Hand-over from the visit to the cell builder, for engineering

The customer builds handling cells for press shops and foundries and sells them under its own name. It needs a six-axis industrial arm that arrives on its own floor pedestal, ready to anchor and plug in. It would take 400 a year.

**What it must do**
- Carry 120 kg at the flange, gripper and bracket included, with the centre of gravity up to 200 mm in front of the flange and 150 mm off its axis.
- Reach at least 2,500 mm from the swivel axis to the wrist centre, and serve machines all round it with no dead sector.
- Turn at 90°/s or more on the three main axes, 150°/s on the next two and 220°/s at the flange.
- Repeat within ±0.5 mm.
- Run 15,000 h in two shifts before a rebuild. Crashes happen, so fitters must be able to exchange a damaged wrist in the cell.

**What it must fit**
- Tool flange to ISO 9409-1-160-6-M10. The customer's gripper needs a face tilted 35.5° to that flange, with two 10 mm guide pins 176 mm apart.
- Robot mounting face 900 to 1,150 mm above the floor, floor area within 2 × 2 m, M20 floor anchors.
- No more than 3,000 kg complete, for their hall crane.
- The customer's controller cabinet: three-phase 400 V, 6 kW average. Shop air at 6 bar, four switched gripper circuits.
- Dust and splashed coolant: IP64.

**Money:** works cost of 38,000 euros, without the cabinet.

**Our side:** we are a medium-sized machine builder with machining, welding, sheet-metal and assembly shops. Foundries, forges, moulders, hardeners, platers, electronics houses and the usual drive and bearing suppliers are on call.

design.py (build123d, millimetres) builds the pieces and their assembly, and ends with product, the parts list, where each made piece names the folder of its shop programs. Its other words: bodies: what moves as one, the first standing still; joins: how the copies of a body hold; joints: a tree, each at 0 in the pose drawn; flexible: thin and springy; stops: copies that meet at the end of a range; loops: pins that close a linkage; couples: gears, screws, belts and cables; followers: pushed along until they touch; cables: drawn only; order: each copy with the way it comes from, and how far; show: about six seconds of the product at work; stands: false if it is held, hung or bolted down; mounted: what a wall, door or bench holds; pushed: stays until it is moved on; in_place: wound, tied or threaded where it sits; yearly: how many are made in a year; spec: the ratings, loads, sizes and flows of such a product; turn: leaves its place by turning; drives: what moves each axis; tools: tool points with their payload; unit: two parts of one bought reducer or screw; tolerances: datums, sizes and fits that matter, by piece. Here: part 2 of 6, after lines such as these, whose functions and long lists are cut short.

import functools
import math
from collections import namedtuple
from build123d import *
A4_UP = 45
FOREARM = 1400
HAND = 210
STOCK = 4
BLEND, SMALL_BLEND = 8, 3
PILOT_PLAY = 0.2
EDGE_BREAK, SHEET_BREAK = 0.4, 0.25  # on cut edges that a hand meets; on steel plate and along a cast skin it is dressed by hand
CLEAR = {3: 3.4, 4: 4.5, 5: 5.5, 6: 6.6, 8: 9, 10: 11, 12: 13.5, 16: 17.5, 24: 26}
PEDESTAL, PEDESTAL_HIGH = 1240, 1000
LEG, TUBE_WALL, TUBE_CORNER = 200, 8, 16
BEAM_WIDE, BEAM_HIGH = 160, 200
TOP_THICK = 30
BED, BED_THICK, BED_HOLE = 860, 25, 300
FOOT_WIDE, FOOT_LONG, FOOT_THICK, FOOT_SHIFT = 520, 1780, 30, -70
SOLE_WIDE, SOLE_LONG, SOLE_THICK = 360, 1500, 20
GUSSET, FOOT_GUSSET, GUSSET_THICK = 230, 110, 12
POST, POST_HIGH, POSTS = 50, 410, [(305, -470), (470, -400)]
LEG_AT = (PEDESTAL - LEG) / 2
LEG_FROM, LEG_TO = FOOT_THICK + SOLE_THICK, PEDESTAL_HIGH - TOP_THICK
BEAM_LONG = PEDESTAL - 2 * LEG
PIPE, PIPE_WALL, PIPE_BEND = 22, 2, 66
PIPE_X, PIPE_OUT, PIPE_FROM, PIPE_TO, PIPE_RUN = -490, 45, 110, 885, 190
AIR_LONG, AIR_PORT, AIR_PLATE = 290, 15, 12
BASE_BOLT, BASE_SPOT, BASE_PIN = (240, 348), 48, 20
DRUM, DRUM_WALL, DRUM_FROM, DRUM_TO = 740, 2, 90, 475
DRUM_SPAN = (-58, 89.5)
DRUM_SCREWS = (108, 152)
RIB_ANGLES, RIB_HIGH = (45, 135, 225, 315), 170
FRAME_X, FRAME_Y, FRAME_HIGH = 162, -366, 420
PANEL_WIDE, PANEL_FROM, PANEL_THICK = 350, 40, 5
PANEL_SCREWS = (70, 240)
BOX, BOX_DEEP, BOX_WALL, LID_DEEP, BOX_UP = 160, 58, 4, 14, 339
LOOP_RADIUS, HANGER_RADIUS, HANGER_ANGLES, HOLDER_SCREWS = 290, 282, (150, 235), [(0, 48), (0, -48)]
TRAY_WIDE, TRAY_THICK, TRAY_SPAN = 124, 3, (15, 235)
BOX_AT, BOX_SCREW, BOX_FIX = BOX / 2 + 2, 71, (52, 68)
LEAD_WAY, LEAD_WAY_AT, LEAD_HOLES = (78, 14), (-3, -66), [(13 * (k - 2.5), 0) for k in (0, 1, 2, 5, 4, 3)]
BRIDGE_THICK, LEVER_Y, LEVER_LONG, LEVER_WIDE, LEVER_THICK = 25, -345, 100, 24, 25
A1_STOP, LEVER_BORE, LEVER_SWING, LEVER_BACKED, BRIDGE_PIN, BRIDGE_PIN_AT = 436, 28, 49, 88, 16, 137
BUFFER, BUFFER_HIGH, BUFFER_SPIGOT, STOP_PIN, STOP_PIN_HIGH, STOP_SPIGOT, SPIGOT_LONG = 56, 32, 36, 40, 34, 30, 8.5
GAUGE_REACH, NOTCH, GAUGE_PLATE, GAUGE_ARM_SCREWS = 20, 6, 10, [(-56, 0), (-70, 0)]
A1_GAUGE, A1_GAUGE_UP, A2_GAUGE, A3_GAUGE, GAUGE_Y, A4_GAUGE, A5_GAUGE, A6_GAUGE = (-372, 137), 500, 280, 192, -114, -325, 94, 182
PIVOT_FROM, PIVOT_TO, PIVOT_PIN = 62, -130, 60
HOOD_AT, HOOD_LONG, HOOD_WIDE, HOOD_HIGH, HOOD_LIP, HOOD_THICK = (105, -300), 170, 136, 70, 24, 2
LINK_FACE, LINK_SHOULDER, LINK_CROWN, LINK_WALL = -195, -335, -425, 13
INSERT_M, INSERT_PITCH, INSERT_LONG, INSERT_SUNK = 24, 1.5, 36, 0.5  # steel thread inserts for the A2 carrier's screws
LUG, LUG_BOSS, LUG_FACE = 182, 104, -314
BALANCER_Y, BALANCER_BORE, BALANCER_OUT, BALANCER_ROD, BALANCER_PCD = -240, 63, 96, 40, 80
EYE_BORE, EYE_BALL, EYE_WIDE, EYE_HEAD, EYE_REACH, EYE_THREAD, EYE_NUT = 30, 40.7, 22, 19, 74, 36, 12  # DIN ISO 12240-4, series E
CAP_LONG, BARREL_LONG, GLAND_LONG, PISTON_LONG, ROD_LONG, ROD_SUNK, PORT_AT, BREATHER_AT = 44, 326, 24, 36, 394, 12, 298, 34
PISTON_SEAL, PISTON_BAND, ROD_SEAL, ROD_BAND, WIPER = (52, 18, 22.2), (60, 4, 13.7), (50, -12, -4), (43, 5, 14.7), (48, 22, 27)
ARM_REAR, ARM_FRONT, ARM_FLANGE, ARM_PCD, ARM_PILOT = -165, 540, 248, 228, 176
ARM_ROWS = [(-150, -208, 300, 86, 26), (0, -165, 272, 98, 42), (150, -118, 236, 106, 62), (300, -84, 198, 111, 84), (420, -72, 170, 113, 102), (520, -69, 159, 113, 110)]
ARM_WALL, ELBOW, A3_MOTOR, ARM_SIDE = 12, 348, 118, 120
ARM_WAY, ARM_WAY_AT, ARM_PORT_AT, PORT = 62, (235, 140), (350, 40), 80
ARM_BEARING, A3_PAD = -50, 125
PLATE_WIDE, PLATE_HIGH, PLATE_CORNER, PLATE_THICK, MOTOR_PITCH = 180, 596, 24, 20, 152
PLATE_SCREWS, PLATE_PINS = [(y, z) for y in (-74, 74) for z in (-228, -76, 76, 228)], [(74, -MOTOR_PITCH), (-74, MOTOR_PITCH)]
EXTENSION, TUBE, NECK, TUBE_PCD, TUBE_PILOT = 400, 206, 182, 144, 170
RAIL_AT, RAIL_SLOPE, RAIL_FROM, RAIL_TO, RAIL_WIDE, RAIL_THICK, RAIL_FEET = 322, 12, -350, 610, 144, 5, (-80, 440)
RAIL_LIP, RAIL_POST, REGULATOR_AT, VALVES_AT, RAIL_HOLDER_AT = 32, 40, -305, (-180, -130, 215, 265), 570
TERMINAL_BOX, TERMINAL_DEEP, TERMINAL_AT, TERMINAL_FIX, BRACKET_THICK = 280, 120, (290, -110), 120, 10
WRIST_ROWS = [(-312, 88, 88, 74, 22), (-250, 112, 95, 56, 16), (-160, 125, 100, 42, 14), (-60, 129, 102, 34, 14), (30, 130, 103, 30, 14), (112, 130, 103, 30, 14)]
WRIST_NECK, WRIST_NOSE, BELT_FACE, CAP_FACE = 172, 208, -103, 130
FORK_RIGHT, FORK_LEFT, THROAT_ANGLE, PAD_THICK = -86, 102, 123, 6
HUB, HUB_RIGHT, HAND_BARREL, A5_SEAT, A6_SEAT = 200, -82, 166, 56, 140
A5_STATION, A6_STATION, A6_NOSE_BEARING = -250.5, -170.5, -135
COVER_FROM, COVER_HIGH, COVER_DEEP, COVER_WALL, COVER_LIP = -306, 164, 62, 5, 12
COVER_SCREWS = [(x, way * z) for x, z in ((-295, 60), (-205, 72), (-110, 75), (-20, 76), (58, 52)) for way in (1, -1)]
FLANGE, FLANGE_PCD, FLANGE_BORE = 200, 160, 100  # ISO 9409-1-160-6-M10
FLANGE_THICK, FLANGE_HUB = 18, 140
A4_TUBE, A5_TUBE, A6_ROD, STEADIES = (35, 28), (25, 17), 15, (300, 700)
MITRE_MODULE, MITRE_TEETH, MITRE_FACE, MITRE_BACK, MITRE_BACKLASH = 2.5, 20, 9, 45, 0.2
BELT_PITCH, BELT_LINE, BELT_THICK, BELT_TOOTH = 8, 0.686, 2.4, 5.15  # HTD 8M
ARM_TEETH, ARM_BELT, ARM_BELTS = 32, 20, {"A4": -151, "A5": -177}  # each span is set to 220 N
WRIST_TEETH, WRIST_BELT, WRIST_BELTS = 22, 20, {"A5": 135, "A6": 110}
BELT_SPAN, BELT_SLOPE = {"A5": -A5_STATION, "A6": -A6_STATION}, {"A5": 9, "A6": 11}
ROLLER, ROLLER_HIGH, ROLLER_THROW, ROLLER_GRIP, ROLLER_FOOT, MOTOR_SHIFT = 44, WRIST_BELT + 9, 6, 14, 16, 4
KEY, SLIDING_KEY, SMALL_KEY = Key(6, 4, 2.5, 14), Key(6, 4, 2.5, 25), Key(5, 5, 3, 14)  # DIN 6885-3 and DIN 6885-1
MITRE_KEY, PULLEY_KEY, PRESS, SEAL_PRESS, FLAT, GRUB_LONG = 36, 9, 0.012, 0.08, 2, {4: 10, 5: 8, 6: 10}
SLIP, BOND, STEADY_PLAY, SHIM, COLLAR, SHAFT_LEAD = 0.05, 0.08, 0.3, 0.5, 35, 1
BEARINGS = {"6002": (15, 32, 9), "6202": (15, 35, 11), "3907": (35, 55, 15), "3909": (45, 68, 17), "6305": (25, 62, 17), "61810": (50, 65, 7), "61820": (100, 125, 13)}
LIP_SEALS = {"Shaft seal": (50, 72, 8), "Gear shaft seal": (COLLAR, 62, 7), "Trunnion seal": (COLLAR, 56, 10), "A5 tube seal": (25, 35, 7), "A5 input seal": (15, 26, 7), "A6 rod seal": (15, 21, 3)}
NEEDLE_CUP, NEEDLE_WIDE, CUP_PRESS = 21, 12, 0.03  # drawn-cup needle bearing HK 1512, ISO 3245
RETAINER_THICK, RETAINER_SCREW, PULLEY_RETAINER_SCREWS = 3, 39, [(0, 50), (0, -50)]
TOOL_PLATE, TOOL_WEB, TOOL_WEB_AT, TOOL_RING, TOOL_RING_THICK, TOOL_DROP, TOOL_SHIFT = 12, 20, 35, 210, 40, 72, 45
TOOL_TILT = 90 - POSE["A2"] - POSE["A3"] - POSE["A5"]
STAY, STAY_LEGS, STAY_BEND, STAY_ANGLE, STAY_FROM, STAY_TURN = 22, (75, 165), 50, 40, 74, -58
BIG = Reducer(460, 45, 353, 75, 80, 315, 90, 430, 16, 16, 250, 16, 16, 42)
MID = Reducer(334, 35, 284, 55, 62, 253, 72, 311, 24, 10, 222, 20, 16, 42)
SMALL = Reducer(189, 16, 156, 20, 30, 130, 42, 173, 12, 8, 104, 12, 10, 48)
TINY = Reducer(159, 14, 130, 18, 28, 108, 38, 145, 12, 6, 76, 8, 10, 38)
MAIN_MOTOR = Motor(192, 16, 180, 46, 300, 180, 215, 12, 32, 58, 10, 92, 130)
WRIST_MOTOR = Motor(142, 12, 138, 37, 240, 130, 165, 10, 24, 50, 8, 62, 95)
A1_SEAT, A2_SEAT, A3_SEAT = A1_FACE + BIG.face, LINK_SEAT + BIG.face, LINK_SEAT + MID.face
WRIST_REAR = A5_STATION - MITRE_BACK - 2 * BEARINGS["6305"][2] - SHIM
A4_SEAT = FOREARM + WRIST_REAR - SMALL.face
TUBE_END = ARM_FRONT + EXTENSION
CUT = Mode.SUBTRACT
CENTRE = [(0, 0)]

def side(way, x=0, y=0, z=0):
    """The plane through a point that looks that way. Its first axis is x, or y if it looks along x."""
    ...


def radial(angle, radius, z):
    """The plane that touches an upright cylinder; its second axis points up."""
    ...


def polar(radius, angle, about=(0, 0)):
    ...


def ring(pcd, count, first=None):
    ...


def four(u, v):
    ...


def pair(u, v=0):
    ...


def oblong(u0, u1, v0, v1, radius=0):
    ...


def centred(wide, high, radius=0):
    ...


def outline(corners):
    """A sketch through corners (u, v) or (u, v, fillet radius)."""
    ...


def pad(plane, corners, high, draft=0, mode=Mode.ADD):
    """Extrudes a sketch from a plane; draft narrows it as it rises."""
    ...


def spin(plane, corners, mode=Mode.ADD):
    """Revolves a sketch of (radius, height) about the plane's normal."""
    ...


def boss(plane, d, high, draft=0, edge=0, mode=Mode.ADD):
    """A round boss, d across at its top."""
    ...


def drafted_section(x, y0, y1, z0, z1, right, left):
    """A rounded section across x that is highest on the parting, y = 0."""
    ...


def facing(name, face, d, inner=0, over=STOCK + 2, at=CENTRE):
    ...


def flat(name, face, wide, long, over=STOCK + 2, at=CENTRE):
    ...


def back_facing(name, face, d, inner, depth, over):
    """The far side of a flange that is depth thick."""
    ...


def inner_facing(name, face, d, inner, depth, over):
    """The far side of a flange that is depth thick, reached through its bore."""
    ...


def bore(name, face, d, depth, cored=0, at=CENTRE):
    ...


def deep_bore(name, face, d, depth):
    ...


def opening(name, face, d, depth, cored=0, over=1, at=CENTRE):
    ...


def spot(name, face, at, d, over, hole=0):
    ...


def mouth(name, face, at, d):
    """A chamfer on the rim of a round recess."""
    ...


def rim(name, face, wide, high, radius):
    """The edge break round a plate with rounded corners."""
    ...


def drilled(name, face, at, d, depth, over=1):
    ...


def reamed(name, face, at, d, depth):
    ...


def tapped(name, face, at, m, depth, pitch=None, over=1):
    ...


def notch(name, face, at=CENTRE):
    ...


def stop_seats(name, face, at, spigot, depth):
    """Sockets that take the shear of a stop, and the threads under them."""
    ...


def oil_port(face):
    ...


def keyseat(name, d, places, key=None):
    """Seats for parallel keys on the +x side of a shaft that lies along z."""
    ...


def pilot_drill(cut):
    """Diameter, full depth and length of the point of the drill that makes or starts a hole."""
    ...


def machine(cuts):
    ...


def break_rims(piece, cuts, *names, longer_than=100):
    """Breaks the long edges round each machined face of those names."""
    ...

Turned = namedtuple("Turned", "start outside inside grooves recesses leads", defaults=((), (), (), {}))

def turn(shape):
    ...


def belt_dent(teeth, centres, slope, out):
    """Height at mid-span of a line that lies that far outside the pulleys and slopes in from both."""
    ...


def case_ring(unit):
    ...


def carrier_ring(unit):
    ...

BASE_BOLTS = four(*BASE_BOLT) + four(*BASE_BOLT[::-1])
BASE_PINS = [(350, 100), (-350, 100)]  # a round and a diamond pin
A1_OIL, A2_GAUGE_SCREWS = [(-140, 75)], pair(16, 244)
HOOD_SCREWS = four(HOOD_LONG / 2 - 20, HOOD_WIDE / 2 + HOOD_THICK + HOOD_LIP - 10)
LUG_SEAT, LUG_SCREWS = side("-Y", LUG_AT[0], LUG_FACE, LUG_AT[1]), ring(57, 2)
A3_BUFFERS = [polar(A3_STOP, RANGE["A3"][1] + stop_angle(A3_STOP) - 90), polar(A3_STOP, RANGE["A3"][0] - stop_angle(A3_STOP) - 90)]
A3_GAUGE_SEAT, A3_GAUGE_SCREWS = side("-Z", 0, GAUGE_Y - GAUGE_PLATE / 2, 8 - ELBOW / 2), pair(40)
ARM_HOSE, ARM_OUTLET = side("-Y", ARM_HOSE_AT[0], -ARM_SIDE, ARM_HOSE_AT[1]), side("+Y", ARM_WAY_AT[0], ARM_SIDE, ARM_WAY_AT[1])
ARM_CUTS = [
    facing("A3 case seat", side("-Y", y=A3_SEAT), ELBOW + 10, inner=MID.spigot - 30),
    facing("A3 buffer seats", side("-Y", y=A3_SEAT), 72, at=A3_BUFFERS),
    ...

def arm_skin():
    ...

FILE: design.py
@functools.cache
def arm_hollow():
    w = ARM_WALL
    with BuildPart() as hollow:
        rows = [(ARM_REAR - 20, A4_UP - 222, A4_UP + 222, 60, 30), (-138, A4_UP - 222, A4_UP + 222, 60, 30), (-110, -184, 280, 77, 22)]
        rows += [(x, z0 + w, z1 - w, half - w, r - w) for x, z0, z1, half, r in ARM_ROWS[1:-1]] + [(480, A4_UP - 100, A4_UP + 100, 99, 96), (508, A4_UP - 88, A4_UP + 88, 87, 85)]
        loft([drafted_section(x, -half, half, z0, z1, r, r) for x, z0, z1, half, r in rows], ruled=True)
        boss(side("-Y", y=-47), MID.spigot + 22, 90, mode=CUT)
        pad(side("+Y", y=50), centred(184, 184, 16), A3_MOTOR - 64)
        for u, v in ring(MAIN_MOTOR.pcd + 6, 4):
            boss(side("-Y", u, A3_MOTOR, v), 32, 34, mode=CUT)
        boss(ARM_OUTLET.offset(-ARM_SIDE), ARM_WAY - 2 * STOCK, ARM_SIDE - w)
        for u, v in A3_BUFFERS:
            boss(side("-Y", u, -76, v), 30, 38, mode=CUT)
        pad(side("+X", ARM_BEARING - 3, 0, A4_UP), centred(220, 92), 24, mode=CUT)
        pad(side("+X", ARM_BEARING - 3, 0, A4_UP), centred(22, 122, 10), 24, mode=CUT)
        r = MID.spigot / 2 - STOCK
        spin(side("-Y"), [(0, -A3_MOTOR - 20), (33, -A3_MOTOR - 20), (33, -20), (26, -20), (26, 30), (32, 30), (32, 58), (r - 2, 58, 5), (r, 20 - A3_SEAT), (0, 20 - A3_SEAT)])
        boss(side("+X", 500, 0, A4_UP), ARM_PILOT - 2 * STOCK, ARM_FRONT - 480)
        boss(side("+Y", ARM_PORT_AT[0], 60, ARM_PORT_AT[1]), PORT - 2 * STOCK, ARM_SIDE - 50)
    return hollow.part


def make_forearm_housing():
    with BuildPart() as arm:
        add(arm_skin())
        add(arm_hollow(), mode=CUT)
        machine(ARM_CUTS)
        break_rims(arm, ARM_CUTS, "A3 case seat", "A3 motor seat", "motor plate seat", "front flange", "rail seats")
    return arm.part


EXTENSION_CUTS = [
    facing("rear pilot end", side("-Z", z=-6), ARM_PILOT + 20, inner=110),
    facing("rear face and pilot", side("-Z"), ARM_FLANGE + 10, inner=ARM_PILOT - PILOT_PLAY, over=7),
    back_facing("screw seat", side("-Z"), ARM_FLANGE + 10, ARM_PCD - 20, 17, 5),
    facing("front pilot end", side("+Z", z=EXTENSION + 6), TUBE_PILOT + 20, inner=90),
    facing("front face and pilot", side("+Z", z=EXTENSION), TUBE + 14, inner=TUBE_PILOT - PILOT_PLAY, over=7),
    inner_facing("front screw seat", side("+Z", z=EXTENSION + 6), TUBE_PCD + 19, 110, 20, 4),
    drilled("rear screws", side("-Z"), ring(ARM_PCD, 16), CLEAR[10], 19),
    drilled("front screws", side("+Z", z=EXTENSION + 6), ring(TUBE_PCD, 12), CLEAR[10], 26)]


@functools.cache
def extension_skin():
    a, b, t = ARM_PILOT / 2 + 3, TUBE_PILOT / 2 + 3, TUBE / 2
    with BuildPart() as skin:
        spin(Plane.XY, [(0, -9), (a, -9), (a, -3, 2.5), (ARM_FLANGE / 2, -3), (ARM_FLANGE / 2, 19), (NECK / 2, 21.5, 5), (NECK / 2, 52, 30), (t, 110, 120), (t, EXTENSION + 3), (b, EXTENSION + 3, 2.5), (b, EXTENSION + 9), (0, EXTENSION + 9)])
    return skin.part


@functools.cache
def extension_hollow():
    with BuildPart() as hollow:
        spin(Plane.XY, [(0, -20), (81, -20), (81, 52), (92, 110), (92, EXTENSION - 16, 8), (58, EXTENSION - 16), (58, EXTENSION + 20), (0, EXTENSION + 20)])
    return hollow.part


def make_forearm_extension():
    with BuildPart() as extension:
        add(extension_skin())
        add(extension_hollow(), mode=CUT)
        machine(EXTENSION_CUTS)
        break_rims(extension, EXTENSION_CUTS, "rear face and pilot", "front face and pilot")
    return extension.part


STATIONS = [(A5_STATION, 0), (A6_STATION, 0)]
RETAINER_SCREWS = [(0, RETAINER_SCREW), (0, -RETAINER_SCREW)]
CAP_PILOT, CAP_FLANGE, CAP_PCD = 140, 176, 159
THROAT = HAND_BARREL / 2 + PAD_THICK
WRIST_PORT = side("+Y", A5_STATION + 12, 124)
ROLLERS = {axis: (-BELT_SPAN[axis] / 2, belt_dent(WRIST_TEETH, BELT_SPAN[axis], slope, BELT_THICK + ROLLER / 2)) for axis, slope in BELT_SLOPE.items()}
A4_NOTCH = side("+Z", A4_GAUGE, 0, WRIST_NECK / 2 - 1)
WRIST_OIL = [side("+Z", -210, 0, 95), side("-Z", -210, 0, -95)]
WRIST_CUTS = [
    facing("neck", side("-X", WRIST_REAR - 4), WRIST_NECK + 10),
    bore("A4 carrier seat", side("-X", WRIST_REAR - 4), SMALL.carrier, 4, cored=46),
    bore("A5 shaft bearings", side("-X", WRIST_REAR), 62, 34 + SHIM, cored=46),
    opening("gear way", side("-X", A5_STATION - MITRE_BACK), 56, 12, cored=46),
    tapped("A4 carrier screws", side("-X", WRIST_REAR), carrier_ring(SMALL), SMALL.carrier_m, 21),
    deep_bore("A6 shaft bearing", side("-X", A6_NOSE_BEARING), 32, 9),
    spot("A6 shaft end", side("-X", A6_NOSE_BEARING + 12), CENTRE, 27, 12),
    flat("belt face", side("-Y", -104, BELT_FACE), 450, 230),
    bore("cross shaft bearings", side("-Y", y=BELT_FACE), 62, -BELT_FACE - MITRE_BACK, cored=46, at=STATIONS),
    opening("cross gear ways", side("-Y", y=-MITRE_BACK), 56, 12, cored=46, at=STATIONS),
    bore("A5 support bearing", side("-Y", y=BELT_FACE), 125, 13, cored=108),
    opening("trunnion way", side("-Y", y=BELT_FACE + 13), 119, 5, cored=108),
    tapped("retainer screws", side("-Y", y=BELT_FACE), [(x, v) for x, _ in STATIONS for _, v in RETAINER_SCREWS], 5, 12),
    tapped("tension rollers", side("-Y", y=BELT_FACE), [(x + ROLLER_THROW, z) for x, z in ROLLERS.values()], 8, 20),
    tapped("cover screws", side("-Y", y=BELT_FACE), COVER_SCREWS, 5, 11),
    tapped("A5 gauge", side("-Y", A5_GAUGE, BELT_FACE), CENTRE, 8, 20),
    facing("cap seat", side("+Y", y=CAP_FACE), CAP_FLANGE + 20, inner=110),
    bore("cap pilot", side("+Y", y=CAP_FACE), CAP_PILOT, CAP_FACE - FORK_LEFT + 1, cored=128),
    tapped("cap screws", side("+Y", y=CAP_FACE), ring(CAP_PCD, 16), 8, 18),
    bore("gear port", WRIST_PORT, PORT, 11, cored=PORT - 12),
    spot("A4 notch land", A4_NOTCH, CENTRE, 14, 3),
    notch("A4", A4_NOTCH),
    *[cut for port in WRIST_OIL for cut in oil_port(port)]]


def throat_point(along, way=1):
    """A point of the face that the hand's barrel swings up to."""
    x, z = polar(along, THROAT_ANGLE, polar(THROAT, THROAT_ANGLE + 90))
    return x, way * z


@functools.cache
def wrist_skin():
    r, right = WRIST_NOSE / 2, BELT_FACE - STOCK
    with BuildPart() as corners:
        pad(side("+X"), centred(400, 300), 130)
        spin(side("+Y"), [(0, right - 5), (r - 2.5, right - 5), (r + 0.5, 0), (r - 3, CAP_FACE + 1, 10), (0, CAP_FACE + 1)], CUT)
    with BuildPart() as skin:
        loft([drafted_section(x, right, y, -half, half, r0, r1) for x, y, half, r1, r0 in WRIST_ROWS])
        add(corners.part, mode=CUT)
        boss(side("+X", WRIST_REAR - 4 - STOCK), WRIST_NECK, 40)
        boss(side("+Y", y=100), CAP_FLANGE + 4, CAP_FACE + STOCK - 100, 3)
        boss(WRIST_PORT.offset(-50), PORT + 18, 50, 3, 3)
        fillet(skin.edges(Select.NEW), SMALL_BLEND)
    return skin.part


@functools.cache
def wrist_fork():
    with BuildPart() as fork:
        pad(side("-Y", y=FORK_LEFT), [throat_point(205), throat_point(70), throat_point(70, -1), throat_point(205, -1), (120, -124), (120, 124)], FORK_LEFT - FORK_RIGHT)
        boss(side("-Y", y=FORK_LEFT), HUB + 14, FORK_LEFT - FORK_RIGHT)
        boss(side("+Y"), CAP_PILOT - 2 * STOCK, CAP_FACE + 15)
        boss(side("-Y"), 112, 15 - BELT_FACE)
    return fork.part


@functools.cache
def wrist_hollow():
    with BuildPart() as hollow:
        rows = [(-291, 80, 74, 50), (-250, 98, 82, 44), (-190, 108, 86, 32), (A6_NOSE_BEARING, 108, 30, 20)]
        loft([drafted_section(x, BELT_FACE + 18, y, -half, half, 12, r) for x, y, half, r in rows], ruled=True)
        pad(side("-Y", y=-38), oblong(-300, -130, -46, 46, 20), 60, mode=CUT)
        boss(side("+X", WRIST_REAR - 20), 50, 70)
        boss(WRIST_PORT.offset(-50), PORT - 2 * STOCK, 60)
        for x, _ in STATIONS:
            boss(side("-Y", x, -30), 50, 90)
    return hollow.part


def make_wrist_body():
    with BuildPart() as wrist:
        add(wrist_skin())
        add(wrist_fork(), mode=CUT)
        add(wrist_hollow(), mode=CUT)
        machine(WRIST_CUTS)
        break_rims(wrist, WRIST_CUTS, "neck", "belt face", "cap seat")
    return wrist.part


TRUNNION_PCD = 80
PINION_FACE = -BELT_FACE
A6_GAUGE_SEAT = side("+Y", A6_GAUGE, HAND_BARREL / 2 - 2)
SWING_OIL = [side("+Z", 0, -20, HUB / 2 - 4), side("-Z", 0, -20, 4 - HUB / 2)]
SWING_CUTS = [
    facing("A5 case seat", side("+Y", y=A5_SEAT), HUB + 6, inner=130, over=30),
    bore("A5 spigot", side("+Y", y=A5_SEAT), SMALL.spigot, SMALL.sunk + 1),
    tapped("A5 case screws", side("+Y", y=A5_SEAT), case_ring(SMALL), SMALL.case_m, 17),
    facing("trunnion seat", side("-Y", y=HUB_RIGHT), HUB + 6),
    bore("pulley shaft bearings", side("-Y", y=HUB_RIGHT), 62, -HUB_RIGHT - MITRE_BACK, cored=46),
    opening("pulley shaft gear way", side("-Y", y=-MITRE_BACK), 56, 9, cored=46),
    tapped("trunnion screws", side("-Y", y=HUB_RIGHT), ring(TRUNNION_PCD, 6), 6, 16),
    notch("A5", side("-Y", A5_GAUGE, HUB_RIGHT)),
    flat("A6 gauge seat", A6_GAUGE_SEAT, 64, 44, over=4, at=[(-59, 0)]),
    tapped("A6 gauge screws", A6_GAUGE_SEAT, GAUGE_ARM_SCREWS, 5, 11.2),
    facing("A6 case seat", side("+X", A6_SEAT), HAND_BARREL + 10, inner=70),
    bore("A6 spigot", side("+X", A6_SEAT), TINY.spigot, TINY.sunk + 2, cored=84),
    opening("retainer room", side("+X", A6_SEAT - TINY.sunk - 2), 98, A6_SEAT - TINY.sunk - 2 - PINION_FACE, cored=46),
    bore("pinion shaft bearings", side("+X", PINION_FACE), 62, PINION_FACE - MITRE_BACK, cored=46),
    opening("pinion gear way", side("+X", MITRE_BACK), 56, 9, cored=46),
    tapped("retainer screws", side("+X", PINION_FACE), RETAINER_SCREWS, 5, 12),
    tapped("A6 case screws", side("+X", A6_SEAT), case_ring(TINY), TINY.case_m, 14),
    *[cut for port in SWING_OIL for cut in oil_port(port)]]


@functools.cache
def swing_skin():
    with BuildPart() as skin:
        spin(side("+Y"), [(0, HUB_RIGHT - 3), (HUB / 2 - 3, HUB_RIGHT - 3, 16), (HUB / 2, 0), (HUB / 2 - 2, A5_SEAT + 3), (0, A5_SEAT + 3)])
        boss(side("+X", 30), HAND_BARREL, A6_SEAT + 3 - 30)
    return skin.part


@functools.cache
def swing_hollow():
    with BuildPart() as hollow:
        spin(side("+Y"), [(0, -38), (47, -38, 4), (50, -66, 8), (84, -66, 10), (84, 18), (74, 30), (74, 95), (0, 95)])
        boss(side("+X", 38), 86, 60, mode=CUT)
        boss(side("-Y", y=-30), 50, 70)
        spin(side("+X"), [(0, 30), (25, 30), (25, PINION_FACE + 3), (45, PINION_FACE + 3), (45, A6_SEAT + 15), (0, A6_SEAT + 15)])
    return hollow.part


def make_swing_housing():
    with BuildPart() as swing:
        add(swing_skin())
        add(swing_hollow(), mode=CUT)
        machine(SWING_CUTS)
        break_rims(swing, SWING_CUTS, "A5 case seat", "A6 case seat", longer_than=150)
    return swing.part


COVER_CUTS = [
    flat("joint face", side("-Z", -110), 420, 200, over=4),
    drilled("screws", side("-Z"), COVER_SCREWS, CLEAR[5], COVER_LIP + 1),
    spot("screw seats", side("+Z", z=COVER_LIP), COVER_SCREWS, 11, COVER_DEEP - COVER_LIP)]


def cover_outline(inset):
    nose, tail = COVER_HIGH / 2 + 5 - inset, COVER_HIGH / 2 - 4 - inset
    return [(COVER_FROM + inset, -tail, 30 - inset), (nose, -nose, nose - 3), (nose, nose, nose - 3), (COVER_FROM + inset, tail, 30 - inset)]


@functools.cache
def cover_skin():
    with BuildPart() as skin:
        pad(side("+Z", z=-3), cover_outline(0), COVER_LIP + 5, 3)
        pad(side("+Z"), cover_outline(15 - COVER_WALL - 1), COVER_DEEP, 4)
        fillet(skin.edges(Select.NEW), SMALL_BLEND)
        fillet(skin.faces().sort_by(Axis.Z)[-1].edges(), 12)
    return skin.part


@functools.cache
def cover_hollow():
    with BuildPart() as hollow:
        pad(side("+Z", z=-4), cover_outline(15), COVER_DEEP - COVER_WALL + 4, 4)
        fillet(hollow.faces().sort_by(Axis.Z)[-1].edges(), 7)
    return hollow.part


def make_belt_cover():
    with BuildPart() as cover:
        add(cover_skin())
        add(cover_hollow(), mode=CUT)
        machine(COVER_CUTS)
        break_rims(cover, COVER_CUTS, "joint face")
    return cover.part


# ---------------------------------------------------------------- pedestal

def box_section(wide, high, wall, corner, long):
    with BuildPart() as tube:
        with BuildSketch():
            RectangleRounded(wide, high, corner)
            RectangleRounded(wide - 2 * wall, high - 2 * wall, corner - wall, mode=CUT)
        extrude(amount=long)
        chamfer(tube.faces().filter_by(Plane.XY).edges(), SHEET_BREAK)
    return tube.part


def make_leg():
    return box_section(LEG, LEG, TUBE_WALL, TUBE_CORNER, LEG_TO - LEG_FROM)


VENT = 8
BEAM_CUTS = [drilled("vent", side("-Y", 0, -BEAM_HIGH / 2, BEAM_LONG / 2), CENTRE, VENT, TUBE_WALL + 2)]


def make_beam():
    with BuildPart() as beam:
        add(box_section(BEAM_WIDE, BEAM_HIGH, TUBE_WALL, TUBE_CORNER, BEAM_LONG))
        machine(BEAM_CUTS)
    return beam.part


POST_WALL, POST_CORNER = 3, 6

def make_post():
    return box_section(POST, POST, POST_WALL, POST_CORNER, POST_HIGH)


def plate(corners, thick, holes=(), cuts=(), edge=0):
    """A flat piece; holes are (diameter, places), cut with its outline; edge: the break on both sides of these cuts."""
    with BuildPart() as piece:
        with BuildSketch():
            add(outline(corners))
            for d, places in holes:
                with Locations(*places):
                    Circle(d / 2, mode=CUT)
        extrude(amount=thick)
        if edge:
            chamfer(piece.faces().filter_by(Plane.XY).edges(), edge)
        if cuts:
            machine(cuts)
    return piece.part


FOOT_BLANK = (centred(FOOT_WIDE, FOOT_LONG, 6), FOOT_THICK)
ANCHOR_HOLE, ANCHORS = 22, four(FOOT_WIDE / 2 - 45, FOOT_LONG / 2 - 60) + pair(FOOT_WIDE / 2 - 45)
FOOT_CUTS = [drilled("anchors", side("+Z", z=FOOT_THICK), ANCHORS, ANCHOR_HOLE, FOOT_THICK + 1), mouth("anchors", side("+Z", z=FOOT_THICK), ANCHORS, ANCHOR_HOLE)]
SOLE_BLANK = (centred(SOLE_WIDE, SOLE_LONG, 6), SOLE_THICK)
TOP_BLANK = (centred(PEDESTAL - 16, PEDESTAL - 16, TUBE_CORNER - 4), TOP_THICK, [(BED_HOLE + 40, CENTRE)])
TOP_CUTS = [drilled("vents", side("+Z", z=TOP_THICK), four(LEG_AT + 50, LEG_AT + 50), VENT, TOP_THICK + 1), drilled("room for the foot bolts", side("+Z", z=TOP_THICK), BASE_BOLTS, 25, TOP_THICK + 1)]
BED_BLANK = (centred(BED, BED, 30), BED_THICK, [(BED_HOLE, CENTRE)])
BED_CUTS = [tapped("foot bolts", side("+Z", z=BED_THICK), BASE_BOLTS, 24, BED_THICK + 6), reamed("locating pins", side("+Z", z=BED_THICK), BASE_PINS, BASE_PIN, BED_THICK + 2)]


def gusset_blank(size):
    return ([(14, 0), (size, 0), (size, 14), (14, size), (0, size), (0, 14)], GUSSET_THICK)


AIR_SCREWS = pair(100, 42)
AIR_BLANK = (centred(240, 130, 6), AIR_PLATE)
AIR_CUTS = [tapped("service unit", side("+Z", z=AIR_PLATE), AIR_SCREWS, 8, AIR_PLATE + 3)]


def make_foot_plate():
    return plate(*FOOT_BLANK, cuts=FOOT_CUTS, edge=EDGE_BREAK)


def make_sole_plate():
    return plate(*SOLE_BLANK, edge=EDGE_BREAK)


def make_top_plate():
    return plate(*TOP_BLANK, cuts=TOP_CUTS, edge=EDGE_BREAK)


def make_bed_plate():
    return plate(*BED_BLANK, cuts=BED_CUTS, edge=EDGE_BREAK)


def make_gusset():
    return plate(*gusset_blank(GUSSET), edge=SHEET_BREAK)


def make_foot_gusset():
    return plate(*gusset_blank(FOOT_GUSSET))


def make_air_plate():
    return plate(*AIR_BLANK, cuts=AIR_CUTS, edge=EDGE_BREAK)


def bent_round(d, wall, legs, radius, angle):
    """Rod or tube that starts along x and bends once toward y."""
    with BuildPart() as piece:
        with BuildLine():
            Line((0, 0), (legs[0], 0))
            bend = JernArc((legs[0], 0), (1, 0), radius, angle)
            PolarLine(bend @ 1, legs[1], angle)
        with BuildSketch(Plane.YZ):
            Circle(d / 2)
            if wall:
                Circle(d / 2 - wall, mode=CUT)
        sweep()
    return piece.part


PIPE_LEGS = (PIPE_TO - PIPE_FROM - PIPE_BEND, PIPE_RUN - PIPE_BEND)


def make_air_pipe():
    return bent_round(PIPE, PIPE_WALL, PIPE_LEGS, PIPE_BEND, 90)


# ---------------------------------------------------------------- sheet and plate on the robot

def shroud(hand):
    r = DRUM / 2
    with BuildPart() as sheet:
        with BuildSketch(Plane.XZ.rotated((0, 0, DRUM_SPAN[0]))):
            add(outline(oblong(r - DRUM_WALL, r, DRUM_FROM, DRUM_TO)))
        revolve(axis=Axis.Z, revolution_arc=DRUM_SPAN[1] - DRUM_SPAN[0])
        chamfer(sheet.edges().filter_by(lambda edge: edge.length > 2 * DRUM_WALL), SHEET_BREAK)
        with Locations(*[radial(angle, r + 1, z) for angle in (-RIB_ANGLES[0], RIB_ANGLES[0]) for z in DRUM_SCREWS]):
            Hole(SHROUD_HOLE / 2, DRUM_WALL + 2)
        if hand < 0:
            mirror(about=Plane.YZ, mode=Mode.REPLACE)
    return sheet.part


def make_right_shroud():
    return shroud(1)


def make_left_shroud():
    return shroud(-1)


SHROUD_HOLE = 10
BOX_WAY, BOX_FLOOR = ARM_WAY, 7
BOXES = pair(BOX_AT, BOX_UP)
DATA_SOCKET, DATA_SOCKET_AT, MOTOR_SOCKET = (100, 30), (-60, 228), (130, 42)
PANEL_GLAND, PANEL_UNION, PANEL_EARTH = (36, 220), (38, 158), (90, 70)
PANEL_BLANK = (oblong(-PANEL_WIDE / 2, PANEL_WIDE / 2, PANEL_FROM, FRAME_HIGH - 1, 4), PANEL_THICK,
               [(CLEAR[8], [at for z in PANEL_SCREWS for at in pair(FRAME_X, z)]), (BOX_WAY, BOXES[1:]), (22, [DATA_SOCKET_AT]), (CLEAR[8], [PANEL_EARTH])])
PANEL_CUTS = [tapped("boxes", side("+Z", z=PANEL_THICK), [(x + u, z + v) for x, z in BOXES for u, v in four(*BOX_FIX)], 5, 8),
              drilled("resolver leads", side("+Z", BOX_AT + LEAD_WAY_AT[0], BOX_UP + LEAD_WAY_AT[1], PANEL_THICK), LEAD_HOLES, 10, PANEL_THICK + 1),
              tapped("data socket", side("+Z", *DATA_SOCKET_AT, PANEL_THICK), pair(DATA_SOCKET[0] / 2 - 5), 4, 8),
              tapped("gland", side("+Z", z=PANEL_THICK), [PANEL_GLAND], 16, 9, 1.5), tapped("air union", side("+Z", z=PANEL_THICK), [PANEL_UNION], 22, 9, 1.5)]


def make_connector_panel():
    return plate(*PANEL_BLANK, cuts=PANEL_CUTS, edge=EDGE_BREAK)


# Each buffer backs the lever where the column's pin strikes it, so the blow passes straight through.
A1_BUFFERS = pair(*polar((BUFFER + LEVER_WIDE) / 2, LEVER_SWING, polar(LEVER_BACKED, LEVER_SWING - 90)))
ZERO_STUD, ZERO_STUD_AT = 10, (-A1_GAUGE[1], A1_GAUGE[0] - LEVER_Y)
BRIDGE_HALF = [(FRAME_X + 20, 20, 6), (FRAME_X + 20, -21, 10), (125, -56, 20)]
BRIDGE_BLANK = (BRIDGE_HALF + [(-x, y, r) for x, y, r in BRIDGE_HALF[::-1]], BRIDGE_THICK)
BRIDGE_TOP = side("+Z", z=BRIDGE_THICK)
BRIDGE_CUTS = [drilled("frame screws", BRIDGE_TOP, pair(FRAME_X), CLEAR[16], BRIDGE_THICK + 1), reamed("frame pins", BRIDGE_TOP, pair(BRIDGE_PIN_AT), BRIDGE_PIN, BRIDGE_THICK + 2),
               tapped("lever", BRIDGE_TOP, CENTRE, 12, BRIDGE_THICK + 4), reamed("zero stud", BRIDGE_TOP, [ZERO_STUD_AT], ZERO_STUD, BRIDGE_THICK + 2),
               *stop_seats("buffer", BRIDGE_TOP, A1_BUFFERS, BUFFER_SPIGOT, BRIDGE_THICK - 4)]
LEVER_BLANK = ([(24, 24, 22), (-24, 24, 22), (-24, -12, 10), (-LEVER_WIDE / 2, -28, 10), (-LEVER_WIDE / 2, -LEVER_LONG - 12, 10), (LEVER_WIDE / 2, -LEVER_LONG - 12, 10), (LEVER_WIDE / 2, -28, 10), (24, -12, 10)], LEVER_THICK)
LEVER_CUTS = [bore("pivot", side("+Z", z=LEVER_THICK), LEVER_BORE, LEVER_THICK + 0.5)]


def make_stop_bridge():
    return plate(*BRIDGE_BLANK, cuts=BRIDGE_CUTS, edge=EDGE_BREAK)


def make_trailing_stop():
    return plate(*LEVER_BLANK, cuts=LEVER_CUTS)


def tray_blank():
    """An arc of sheet over three ribs, on which the lower run of the A1 cable chain lies."""
    step = (TRAY_SPAN[1] - TRAY_SPAN[0]) / 3

    def edge(r):
        return [polar(r, TRAY_SPAN[0]), *[(*polar(r / math.cos(math.radians(step / 2)), TRAY_SPAN[0] + (k + 0.5) * step), r) for k in range(3)], polar(r, TRAY_SPAN[1])]
    return edge(LOOP_RADIUS + TRAY_WIDE / 2) + edge(LOOP_RADIUS - TRAY_WIDE / 2)[::-1], TRAY_THICK, [(SHROUD_HOLE, [polar(LOOP_RADIUS + v, angle) for angle in RIB_ANGLES[:3] for _, v in HOLDER_SCREWS])]


def make_cable_tray():
    return plate(*tray_blank(), edge=SHEET_BREAK)


# Holders of the gauge cartridges, each with its origin on the cartridge
GAUGE_TOP = side("+Z", z=GAUGE_PLATE)
GAUGE_THREAD = tapped("cartridge", GAUGE_TOP, CENTRE, 8, GAUGE_PLATE + 3)
A2_HOLDER_BLANK = ([(-25, -44, 4), (25, -44, 4), (25, -24, 10), (0, 24, 11), (-25, -24, 10)], GAUGE_PLATE)
A2_HOLDER_CUTS = [GAUGE_THREAD, drilled("screws", GAUGE_TOP, [(u, v - A2_GAUGE) for u, v in A2_GAUGE_SCREWS], CLEAR[5], GAUGE_PLATE + 1)]
A3_HOLDER_FOOT = A3_GAUGE + A3_GAUGE_SEAT.origin.Z
A3_HOLDER_HALF = [(47, A3_HOLDER_FOOT, 1), (47, A3_HOLDER_FOOT - GAUGE_PLATE, 1), (22, A3_HOLDER_FOOT - GAUGE_PLATE, 6), (8, -11, 8)]
A3_HOLDER_BLANK = (A3_HOLDER_HALF + [(-x, y, r) for x, y, r in A3_HOLDER_HALF[::-1]], GAUGE_PLATE)
A3_HOLDER_CUTS = [GAUGE_THREAD, drilled("screws", side("+Y", 0, A3_HOLDER_FOOT, GAUGE_PLATE / 2), A3_GAUGE_SCREWS, CLEAR[5], GAUGE_PLATE + 1)]
GAUGE_ARM_BLANK = (oblong(-76, 8, -9, 9, 4), GAUGE_PLATE)
GAUGE_ARM_CUTS = [GAUGE_THREAD, drilled("screws", GAUGE_TOP, GAUGE_ARM_SCREWS, CLEAR[5], GAUGE_PLATE + 1)]


def make_a2_gauge_holder():
    return plate(*A2_HOLDER_BLANK, cuts=A2_HOLDER_CUTS)


def make_a3_gauge_holder():
    return plate(*A3_HOLDER_BLANK, cuts=A3_HOLDER_CUTS)


def make_wrist_gauge_holder():
    return plate(*GAUGE_ARM_BLANK, cuts=GAUGE_ARM_CUTS)


HOOD_BEND, RAIL_BEND = 2, 6


def make_cable_hood():
    t, r, a, b, h = HOOD_THICK, HOOD_BEND, HOOD_WIDE / 2, HOOD_WIDE / 2 + HOOD_THICK + HOOD_LIP, HOOD_HIGH
    upper, lower = [(b, 0, 0), (b, t, 0), (a + t, t, r), (a + t, h + t, r + t)], [(a, h, r), (a, 0, r + t)]
    other = lambda corners: [(-u, v, radius) for u, v, radius in corners[::-1]]
    with BuildPart() as hood:
        pad(side("+X", -HOOD_LONG / 2), upper + other(upper) + other(lower) + lower, HOOD_LONG)
        with Locations(*HOOD_SCREWS):
            Hole(CLEAR[6] / 2 + 0.2)
    return hood.part


VALVE_SCREWS, VALVE_FOOT = [(0, 50), (0, -50)], 7
RAIL_CUTS = [tapped("valves", side("+Z", z=RAIL_THICK), [(u, v) for u in (REGULATOR_AT, *VALVES_AT) for _, v in VALVE_SCREWS], 5, RAIL_THICK + 3),
             drilled("hose holder", side("+Z", RAIL_HOLDER_AT, 0, RAIL_THICK), HOLDER_SCREWS, CLEAR[8], RAIL_THICK + 1)]


def make_valve_rail():
    t, r, a = RAIL_THICK, RAIL_BEND, RAIL_WIDE / 2
    half = [(a, 0, r + t), (a, RAIL_LIP, 0), (a - t, RAIL_LIP, 0), (a - t, t, r)]
    with BuildPart() as rail:
        pad(side("+X", RAIL_FROM), half + [(-u, v, radius) for u, v, radius in half[::-1]], RAIL_TO - RAIL_FROM)
        chamfer(rail.edges().filter_by(Axis.X).group_by(Axis.Z)[-1] + rail.faces().filter_by(Plane.YZ).edges(), SHEET_BREAK)
        with Locations(*[(u, 0) for u in RAIL_FEET]):
            Hole(CLEAR[12] / 2)
        machine(RAIL_CUTS)
    return rail.part


WRIST_MOTORS = {"A4": -MOTOR_PITCH, "A5": MOTOR_PITCH, "A6": 0}
BRACKET_SCREWS = pair(50, 30 - PLATE_HIGH / 2)
PLATE_BLANK = (centred(PLATE_WIDE, PLATE_HIGH, PLATE_CORNER), PLATE_THICK, [(WRIST_MOTOR.spigot - 4, [(0, z) for z in WRIST_MOTORS.values()])])
PLATE_CUTS = [bore("A6 motor spigot", side("+Z", z=PLATE_THICK), WRIST_MOTOR.spigot, PLATE_THICK + 0.5, cored=WRIST_MOTOR.spigot - 6),
              bore("room to tension the belts", side("+Z", z=PLATE_THICK), WRIST_MOTOR.spigot + 2 * MOTOR_SHIFT, PLATE_THICK + 0.5, cored=WRIST_MOTOR.spigot - 6, at=[(0, WRIST_MOTORS[axis]) for axis in ARM_BELTS]),
              spot("screw seats", side("+Z", z=PLATE_THICK - 9), PLATE_SCREWS, 15, 10),
              flat("way of the A5 belt", side("-Z", 0, -MOTOR_PITCH / 2, ARM_REAR - ARM_BELTS["A5"] + 3), 94, 90, over=ARM_REAR - ARM_BELTS["A5"] + 3),
              drilled("housing screws", side("+Z", z=PLATE_THICK), PLATE_SCREWS, CLEAR[8], PLATE_THICK + 1),
              reamed("pins", side("+Z", z=PLATE_THICK), PLATE_PINS, 8, PLATE_THICK + 2),
              tapped("motor screws", side("+Z", z=PLATE_THICK), [(u, v + z) for z in WRIST_MOTORS.values() for u, v in ring(WRIST_MOTOR.pcd, 4)], WRIST_MOTOR.m, PLATE_THICK + 3),
              tapped("box bracket", side("+Z", z=PLATE_THICK), [(y, -z) for y, z in BRACKET_SCREWS], 10, PLATE_THICK + 3)]
PLATE_RIMS = [rim("outline", face, PLATE_WIDE, PLATE_HIGH, PLATE_CORNER) for face in (side("+Z", z=PLATE_THICK), side("-Z"))]


def make_motor_plate():
    return plate(*PLATE_BLANK, cuts=PLATE_CUTS, edge=EDGE_BREAK)


def box_bracket_blank():
    y, z, half, low = TERMINAL_AT[0], TERMINAL_AT[1] - A4_UP, TERMINAL_BOX / 2, -PLATE_HIGH / 2
    corners = [(-80, low, 10), (y + half, low, 10), (y + half, z + half, 10), (y - half, z + half, 10), (y - half, low + 64, 20), (-80, low + 64, 10)]
    return corners, BRACKET_THICK, [(CLEAR[10], BRACKET_SCREWS), (200, [(y, z)])]


BRACKET_CUTS = [tapped("terminal box", side("+Z", TERMINAL_AT[0], TERMINAL_AT[1] - A4_UP, BRACKET_THICK), four(TERMINAL_FIX, TERMINAL_FIX), 6, BRACKET_THICK + 3)]


def make_box_bracket():
    return plate(*box_bracket_blank(), cuts=BRACKET_CUTS, edge=EDGE_BREAK)


RETAINER_BLANK = ([(36, -22, 20), (36, 22, 20), (0, 54, 20), (-36, 22, 20), (-36, -22, 20), (0, -54, 20)], RETAINER_THICK, [(54, CENTRE), (CLEAR[5], RETAINER_SCREWS)])


def make_bearing_retainer():
    return plate(*RETAINER_BLANK)


PULLEY_RETAINER_BLANK = (centred(82, 114, 30), RETAINER_THICK, [(61, CENTRE), (CLEAR[6], PULLEY_RETAINER_SCREWS)])


def make_pulley_retainer():
    return plate(*PULLEY_RETAINER_BLANK)


FLANGE_SCREWS, FLANGE_PIN = ring(FLANGE_PCD, 6), [(FLANGE_PCD / 2, 0)]
TOOL_BLANK = (centred(FLANGE, FLANGE, FLANGE / 2), TOOL_PLATE, [(40, CENTRE)])
TOOL_CUTS = [drilled("flange screws", side("+Z", z=TOOL_PLATE), FLANGE_SCREWS, CLEAR[10], TOOL_PLATE + 1), reamed("tool pin", side("+Z", z=TOOL_PLATE), FLANGE_PIN, 10, TOOL_PLATE + 2)]
WEB_EDGE, WEB_SCREW = Plane(Rot(0, 0, -TOOL_TILT) * side("+X", TOOL_DROP, TOOL_SHIFT, TOOL_WEB / 2).location), (-28, 72)
WEB_BLANK = ([(0, -40), *[tuple(WEB_EDGE.from_local_coords((u, 0, 0)))[:2] for u in (-45, 92)], (0, 85)], TOOL_WEB)
WEB_CUTS = [tapped("tool ring", WEB_EDGE, [(u, 0) for u in WEB_SCREW], 8, 18)]


def make_tool_plate():
    return plate(*TOOL_BLANK, cuts=TOOL_CUTS, edge=EDGE_BREAK)


def make_tool_web():
    return plate(*WEB_BLANK, cuts=WEB_CUTS)


def make_hose_stay():
    return bent_round(STAY, 0, STAY_LEGS, STAY_BEND, STAY_ANGLE)


# ---------------------------------------------------------------- turned pieces

def turned(shape, cuts=()):
    with BuildPart() as piece:
        turn(shape)
        if cuts:
            machine(cuts)
    return piece.part


def top_of(shape):
    return side("+Z", z=shape.outside[-1][1])


def bottom_of(shape):
    return side("-Z", z=shape.start)


RING_SCREWS, RING_PINS = [at for v in WEB_SCREW for at in pair(TOOL_WEB_AT, v)], ring(176, 2, 135)
RING_SHAPE = Turned(0, [(TOOL_RING, TOOL_RING_THICK)], [(50, 22), (140, TOOL_RING_THICK)])
RING_CUTS = [drilled("web screws", bottom_of(RING_SHAPE), [(u, -v) for u, v in RING_SCREWS], CLEAR[8], 25), spot("screw seats", side("+Z", z=21), RING_SCREWS, 15, 20),
             reamed("guide pins", top_of(RING_SHAPE), RING_PINS, 10, 21)]
STOP_SHAPE = Turned(-SPIGOT_LONG, [(STOP_SPIGOT - SLIP, 0), (STOP_PIN, STOP_PIN_HIGH)], [(17, STOP_PIN_HIGH - 17), (26, STOP_PIN_HIGH)])
STUD_SHAPE = Turned(-18, [(ZERO_STUD + 0.03, 0), (16, A1_GAUGE_UP - GAUGE_REACH - 2 - FRAME_HIGH - BRIDGE_THICK)])
STUD_CUTS = [notch("A1", top_of(STUD_SHAPE))]
BUSH_SHAPE = Turned(0, [(LEVER_BORE - 0.1, LEVER_THICK + 1.5), (42, LEVER_THICK + 6)], [(12.5, 17), (20, LEVER_THICK + 6)])
INSERT_SHAPE = Turned(0, [(INSERT_M, INSERT_LONG)], [(BIG.carrier_m, INSERT_LONG)], leads={(INSERT_M, z): (SHAFT_LEAD, SHAFT_LEAD) for z in (0, INSERT_LONG)})


def make_tool_ring():
    return turned(RING_SHAPE, RING_CUTS)


def make_stop_pin():
    return turned(STOP_SHAPE)


def make_zero_stud():
    return turned(STUD_SHAPE, STUD_CUTS)


def make_stop_bush():
    return turned(BUSH_SHAPE)


def make_a2_thread_insert():
    return turned(INSERT_SHAPE)


# Counterbalance. The pins lie along -y; the cylinder's pieces start at their rear ends.
# The end plate clamps the rear eye's inner ring on the pivot pin, and the rod pin is tight in the front one.
EYE_IN, EYE_OUT = -BALANCER_Y - EYE_WIDE / 2, -BALANCER_Y + EYE_WIDE / 2
PIVOT_SHAPE = Turned(1 - PIVOT_FROM, [(PIVOT_PIN - 10.03, -26), (PIVOT_PIN - 0.03, -PIVOT_TO), (74, EYE_IN - 6), (40, EYE_IN), (EYE_BORE - 0.02, EYE_OUT - 0.5)])
PIVOT_CUTS = [tapped("washer screw", end, CENTRE, 12, 22) for end in (top_of(PIVOT_SHAPE), bottom_of(PIVOT_SHAPE))]
WASHER_SHAPE = Turned(0, [(64, 8)], [(CLEAR[12], 8)])
ROD_PIN_SHAPE = Turned(1 - LINK_FACE, [(EYE_BORE - 2.02, EYE_IN - 1), (EYE_BORE + PRESS, EYE_OUT), (41.97, -LUG_FACE), (69, 7 - LUG_FACE)])
ROD_PIN_CUTS = [tapped("puller thread", top_of(ROD_PIN_SHAPE), CENTRE, 12, 20), drilled("lug screws", top_of(ROD_PIN_SHAPE), LUG_SCREWS, CLEAR[6], 8)]
BALANCER_SCREWS, SEAL_GROOVE = ring(BALANCER_PCD, 8), BALANCER_BORE - 4.8
CAP_SHAPE = Turned(0, [(56, 24), (BALANCER_OUT, CAP_LONG), (BALANCER_BORE - 0.05, CAP_LONG + 11)], grooves=[(SEAL_GROOVE, CAP_LONG + 4, CAP_LONG + 8)])
VENT_PORT = side("-Y", 0, 2 - BALANCER_OUT / 2, BREATHER_AT)
CAP_CUTS = [tapped("rod end", bottom_of(CAP_SHAPE), CENTRE, 24, EYE_THREAD + 4, 2), drilled("barrel screws", side("+Z", z=CAP_LONG), BALANCER_SCREWS, CLEAR[8], 21),
            drilled("air way", top_of(CAP_SHAPE), [(0, -22)], 4, 23), spot("breather seat", VENT_PORT, CENTRE, 14, 3), drilled("air way", VENT_PORT, CENTRE, 4, 26), tapped("breather", VENT_PORT, CENTRE, 8, 11)]
# The piston goes in from the rear, so its seal passes no port; with the A2 buffer squeezed flat it is still 7 mm short of them.
BARREL_SHAPE = Turned(0, [(BALANCER_OUT, BARREL_LONG)], [(BALANCER_BORE, BARREL_LONG)], leads={(BALANCER_BORE, z): (1, 3) for z in (0, BARREL_LONG)})
BARREL_PORT, FILL_PORT = side("-Y", 0, 2 - BALANCER_OUT / 2, PORT_AT), side("+Y", 0, BALANCER_OUT / 2 - 2, PORT_AT)
BARREL_CUTS = [*[tapped("end screws", end, BALANCER_SCREWS, 8, 17) for end in (top_of(BARREL_SHAPE), bottom_of(BARREL_SHAPE))],
               *[cut for port in (BARREL_PORT, FILL_PORT) for cut in (spot("port seat", port, CENTRE, 26, 3), tapped("oil port", port, CENTRE, 16, 19, 1.5))]]
GLAND_SHAPE = Turned(-16, [(BALANCER_BORE - 0.05, 0), (BALANCER_OUT, 20), (58, GLAND_LONG + 6)], [(ROD_SEAL[0] - 2, ROD_SEAL[1] + 4), (BALANCER_ROD + 0.3, GLAND_LONG + 6)], [(SEAL_GROOVE, -8, -4)], [ROD_SEAL, ROD_BAND, WIPER])
GLAND_CUTS = [drilled("barrel screws", side("+Z", z=20), BALANCER_SCREWS, CLEAR[8], 21)]
PISTON_SHAPE = Turned(0, [(BALANCER_BORE - 0.4, PISTON_LONG)], [(26, 12), (16.5, PISTON_LONG - ROD_SUNK), (BALANCER_ROD, PISTON_LONG)], [PISTON_BAND, PISTON_SEAL])
ROD_SHAPE = Turned(0, [(BALANCER_ROD - 0.08, ROD_LONG)], grooves=[(BALANCER_ROD - 4.8, 4, 8)], leads={(BALANCER_ROD - 0.08, ROD_LONG): (1.5, 4)})
ROD_CUTS = [tapped("rod end", top_of(ROD_SHAPE), CENTRE, 24, EYE_THREAD + 4, 2), tapped("piston screw", bottom_of(ROD_SHAPE), CENTRE, 16, 30)]


def make_pivot_pin():
    return turned(PIVOT_SHAPE, PIVOT_CUTS)


def make_pivot_end_plate():
    return turned(WASHER_SHAPE)


def make_rod_pin():
    return turned(ROD_PIN_SHAPE, ROD_PIN_CUTS)


def make_cylinder_cap():
    return turned(CAP_SHAPE, CAP_CUTS)


def make_cylinder_barrel():
    return turned(BARREL_SHAPE, BARREL_CUTS)


def make_cylinder_gland():
    return turned(GLAND_SHAPE, GLAND_CUTS)


def make_piston():
    return turned(PISTON_SHAPE)


def make_piston_rod():
    return turned(ROD_SHAPE, ROD_CUTS)


# Wrist. Heights count from the wrist centre, or from the apex of the shaft's mitre gear; the input housing's count from the extension's end.
INPUT_SEAT = A4_SEAT - TUBE_END
# The extension's pilot bears on the floor of its recess, under the screws; the rims stand 0.3 apart.
INPUT_SHAPE = Turned(0.3, [(TUBE, INPUT_SEAT + 36)], [(TUBE_PILOT, 6), (124, INPUT_SEAT - SMALL.sunk - 1), (SMALL.spigot, INPUT_SEAT), (SMALL.flange + 4, INPUT_SEAT + 36)])
A4_GAUGE_SEAT = Plane((0, TUBE / 2 - 4, FOREARM + A4_GAUGE - TUBE_END), x_dir=(0, 0, 1), z_dir=(0, 1, 0))
INPUT_CUTS = [tapped("extension screws", side("-Z", z=6), ring(TUBE_PCD, 12), 10, 23), tapped("A4 case screws", side("+Z", z=INPUT_SEAT), case_ring(SMALL), SMALL.case_m, 17),
              flat("A4 gauge seat", A4_GAUGE_SEAT, 84, 80, over=5, at=[(-38, 0)]), tapped("A4 gauge screws", A4_GAUGE_SEAT, GAUGE_ARM_SCREWS, 5, 12)]
A5_FACE, A6_FACE = A5_SEAT + SMALL.face, A6_SEAT + TINY.face
# The cap floats in the fork until the bearing on the other side has centred the hand; its screws are tightened last.
A5_CAP_SHAPE = Turned(A5_FACE - 3, [(CAP_PILOT - PILOT_PLAY, CAP_FACE), (CAP_FLANGE, CAP_FACE + 10)], [(SMALL.carrier, A5_FACE), (40, A5_FACE + 14), (125, CAP_FACE + 10)])
A5_CAP_CUTS = [drilled("carrier screws", side("+Z", z=A5_FACE + 14), carrier_ring(SMALL), CLEAR[10], 15), drilled("fork screws", top_of(A5_CAP_SHAPE), ring(CAP_PCD, 16), CLEAR[8], 11)]
# The trunnion's pilot shuts in the A6 pulley shaft's inner bearing. Its outer bearing lies in the trunnion, next to the belts, and the seal runs between them on a bonded sleeve
TRUNNION_BEARING = PINION_FACE - BEARINGS["6305"][2]
TRUNNION_STEP = TRUNNION_BEARING - SHIM
TRUNNION_SHAPE = Turned(MITRE_BACK + 17 + SHIM, [(61.97, -HUB_RIGHT), (106, -BELT_FACE - 13), (100 + PRESS, -BELT_FACE)], [(56, TRUNNION_STEP), (BEARINGS["6305"][1], -BELT_FACE)])
SEAL_SLEEVE_SHAPE = Turned(MITRE_BACK + 17, [(COLLAR, TRUNNION_BEARING)], [(25 + SLIP, TRUNNION_BEARING)], leads={(COLLAR, MITRE_BACK + 17): (1, 2.5)})
TRUNNION_CUTS = [drilled("screws", top_of(TRUNNION_SHAPE), ring(TRUNNION_PCD, 6), CLEAR[6], 22), spot("screw seats", top_of(TRUNNION_SHAPE).offset(-7), ring(TRUNNION_PCD, 6), 11, 8)]
FLANGE_SHAPE = Turned(A6_FACE - 3, [(FLANGE_HUB, HAND - FLANGE_THICK), (FLANGE, HAND)], [(TINY.carrier, A6_FACE), (40, HAND - 8), (FLANGE_BORE, HAND)])
FLANGE_CUTS = [drilled("carrier screws", side("+Z", z=HAND - 8), carrier_ring(TINY), CLEAR[10], 25), spot("screw seats", side("+Z", z=A6_FACE + 13), carrier_ring(TINY), 18, 12),
               tapped("tool screws", top_of(FLANGE_SHAPE), FLANGE_SCREWS, 10, FLANGE_THICK + 3), reamed("tool pin", top_of(FLANGE_SHAPE), FLANGE_PIN, 10, 12), notch("A6", side("+X", FLANGE_HUB / 2, 0, A6_GAUGE))]


def make_wrist_input_housing():
    return turned(INPUT_SHAPE, INPUT_CUTS)


def make_a5_cap():
    return turned(A5_CAP_SHAPE, A5_CAP_CUTS)


def make_trunnion():
    return turned(TRUNNION_SHAPE, TRUNNION_CUTS)


def make_seal_sleeve():
    return turned(SEAL_SLEEVE_SHAPE)


def make_tool_flange():
    return turned(FLANGE_SHAPE, FLANGE_CUTS)


def cross_shaft(axis):
    belt = WRIST_BELTS[axis]
    return (Turned(21, [(25 + PRESS, MITRE_BACK + 17), (COLLAR, -BELT_FACE - 17 - SHIM), (25 + PRESS, belt + WRIST_BELT + 1)]),
            [keyseat("gear and pulley keys", 25, (MITRE_KEY, belt + PULLEY_KEY))])


def make_long_gear_shaft():
    return turned(*cross_shaft("A5"))


def make_short_gear_shaft():
    return turned(*cross_shaft("A6"))


THROUGH_SHAPE = Turned(-A5_SEAT - 14, [(A6_ROD + PRESS, WRIST_BELTS["A5"] + WRIST_BELT + 3)])
THROUGH_CUTS = [keyseat("pulley key", A6_ROD, [WRIST_BELTS["A5"] + WRIST_BELT - PULLEY_KEY]),
                flat("driving flat", Plane((A6_ROD / 2 - FLAT, 0, -A5_SEAT - 8), x_dir=(0, 0, 1), z_dir=(1, 0, 0)), 56, 44, over=3)]


def make_a5_input_shaft():
    return turned(THROUGH_SHAPE, THROUGH_CUTS)


# The three drive shafts lie one inside another; heights count from A3 along the forearm.
# Each is fast in the wrist and plugs into its pulley or coupling, where it slides on its key as the forearm warms.
Shaft = namedtuple("Shaft", "d bore start end keys")

DRIVE_SHAFTS = {"A4": Shaft(*A4_TUBE, -73, A4_SEAT + 20, ((-55, SLIDING_KEY), (A4_SEAT + 4, KEY))),
                "A5": Shaft(*A5_TUBE, -109, FOREARM + A5_STATION - 8, ((-92, SLIDING_KEY), (FOREARM + A5_STATION - MITRE_KEY, KEY))),
                "A6": Shaft(A6_ROD, 0, -133, FOREARM + A6_NOSE_BEARING + 10, ((-122, SMALL_KEY), (FOREARM + A6_STATION - MITRE_KEY, SMALL_KEY)))}
# The nose of the A5 shaft holds a needle bearing, and a seal behind it. The A6 shaft runs there on a hardened journal, so its gear lies between two bearings
NEEDLE_AT = DRIVE_SHAFTS["A5"].end - NEEDLE_WIDE - 0.5
ROD_SEAL_AT = NEEDLE_AT - LIP_SEALS["A6 rod seal"][2] - 0.5
NEEDLE_SEAT = reamed("needle bearing seat", side("+Z", z=DRIVE_SHAFTS["A5"].end), CENTRE, NEEDLE_CUP, DRIVE_SHAFTS["A5"].end - ROD_SEAL_AT)
A6_JOURNAL = (ROD_SEAL_AT - 5, DRIVE_SHAFTS["A5"].end + 5)


def drive_shaft(axis):
    shaft = DRIVE_SHAFTS[axis]
    return (Turned(shaft.start, [(shaft.d + PRESS, shaft.end)], leads={(shaft.d + PRESS, z): (SHAFT_LEAD, SHAFT_LEAD) for z in (shaft.start, shaft.end)}),
            [keyseat(name, shaft.d, [z], key) for name, (z, key) in zip(("rear key", "front key"), shaft.keys)])


def drive_tube(axis):
    shaft, (shape, keyseats) = DRIVE_SHAFTS[axis], drive_shaft(axis)
    with BuildPart() as tube:
        turn(shape)
        boss(side("+Z", z=shaft.start), shaft.bore, shaft.end - shaft.start, mode=CUT)
        machine(keyseats)
    return tube.part


def make_a4_drive_shaft():
    return drive_tube("A4")


def make_a5_drive_shaft():
    r, depth = NEEDLE_SEAT.d / 2, pilot_drill(NEEDLE_SEAT)[1]
    with BuildPart() as tube:
        add(drive_tube("A5"))
        spin(NEEDLE_SEAT.face, [(0, 0), (r, 0), (r, -depth), (0, -depth - 0.6 * r)], CUT)
    return tube.part


def make_a6_drive_shaft():
    return turned(*drive_shaft("A6"))


# Greased bronze bushes keep the shafts from whirling; two sleeves shut the inner mitre gear in between the A5 shaft and the nose bearing.
OUTER_STEADY = Turned(0, [(A4_TUBE[1] - STEADY_PLAY, 20)], [(A5_TUBE[0] + BOND, 20)])
INNER_STEADY = Turned(0, [(A5_TUBE[1] - STEADY_PLAY, 20)], [(A6_ROD + BOND, 20)])
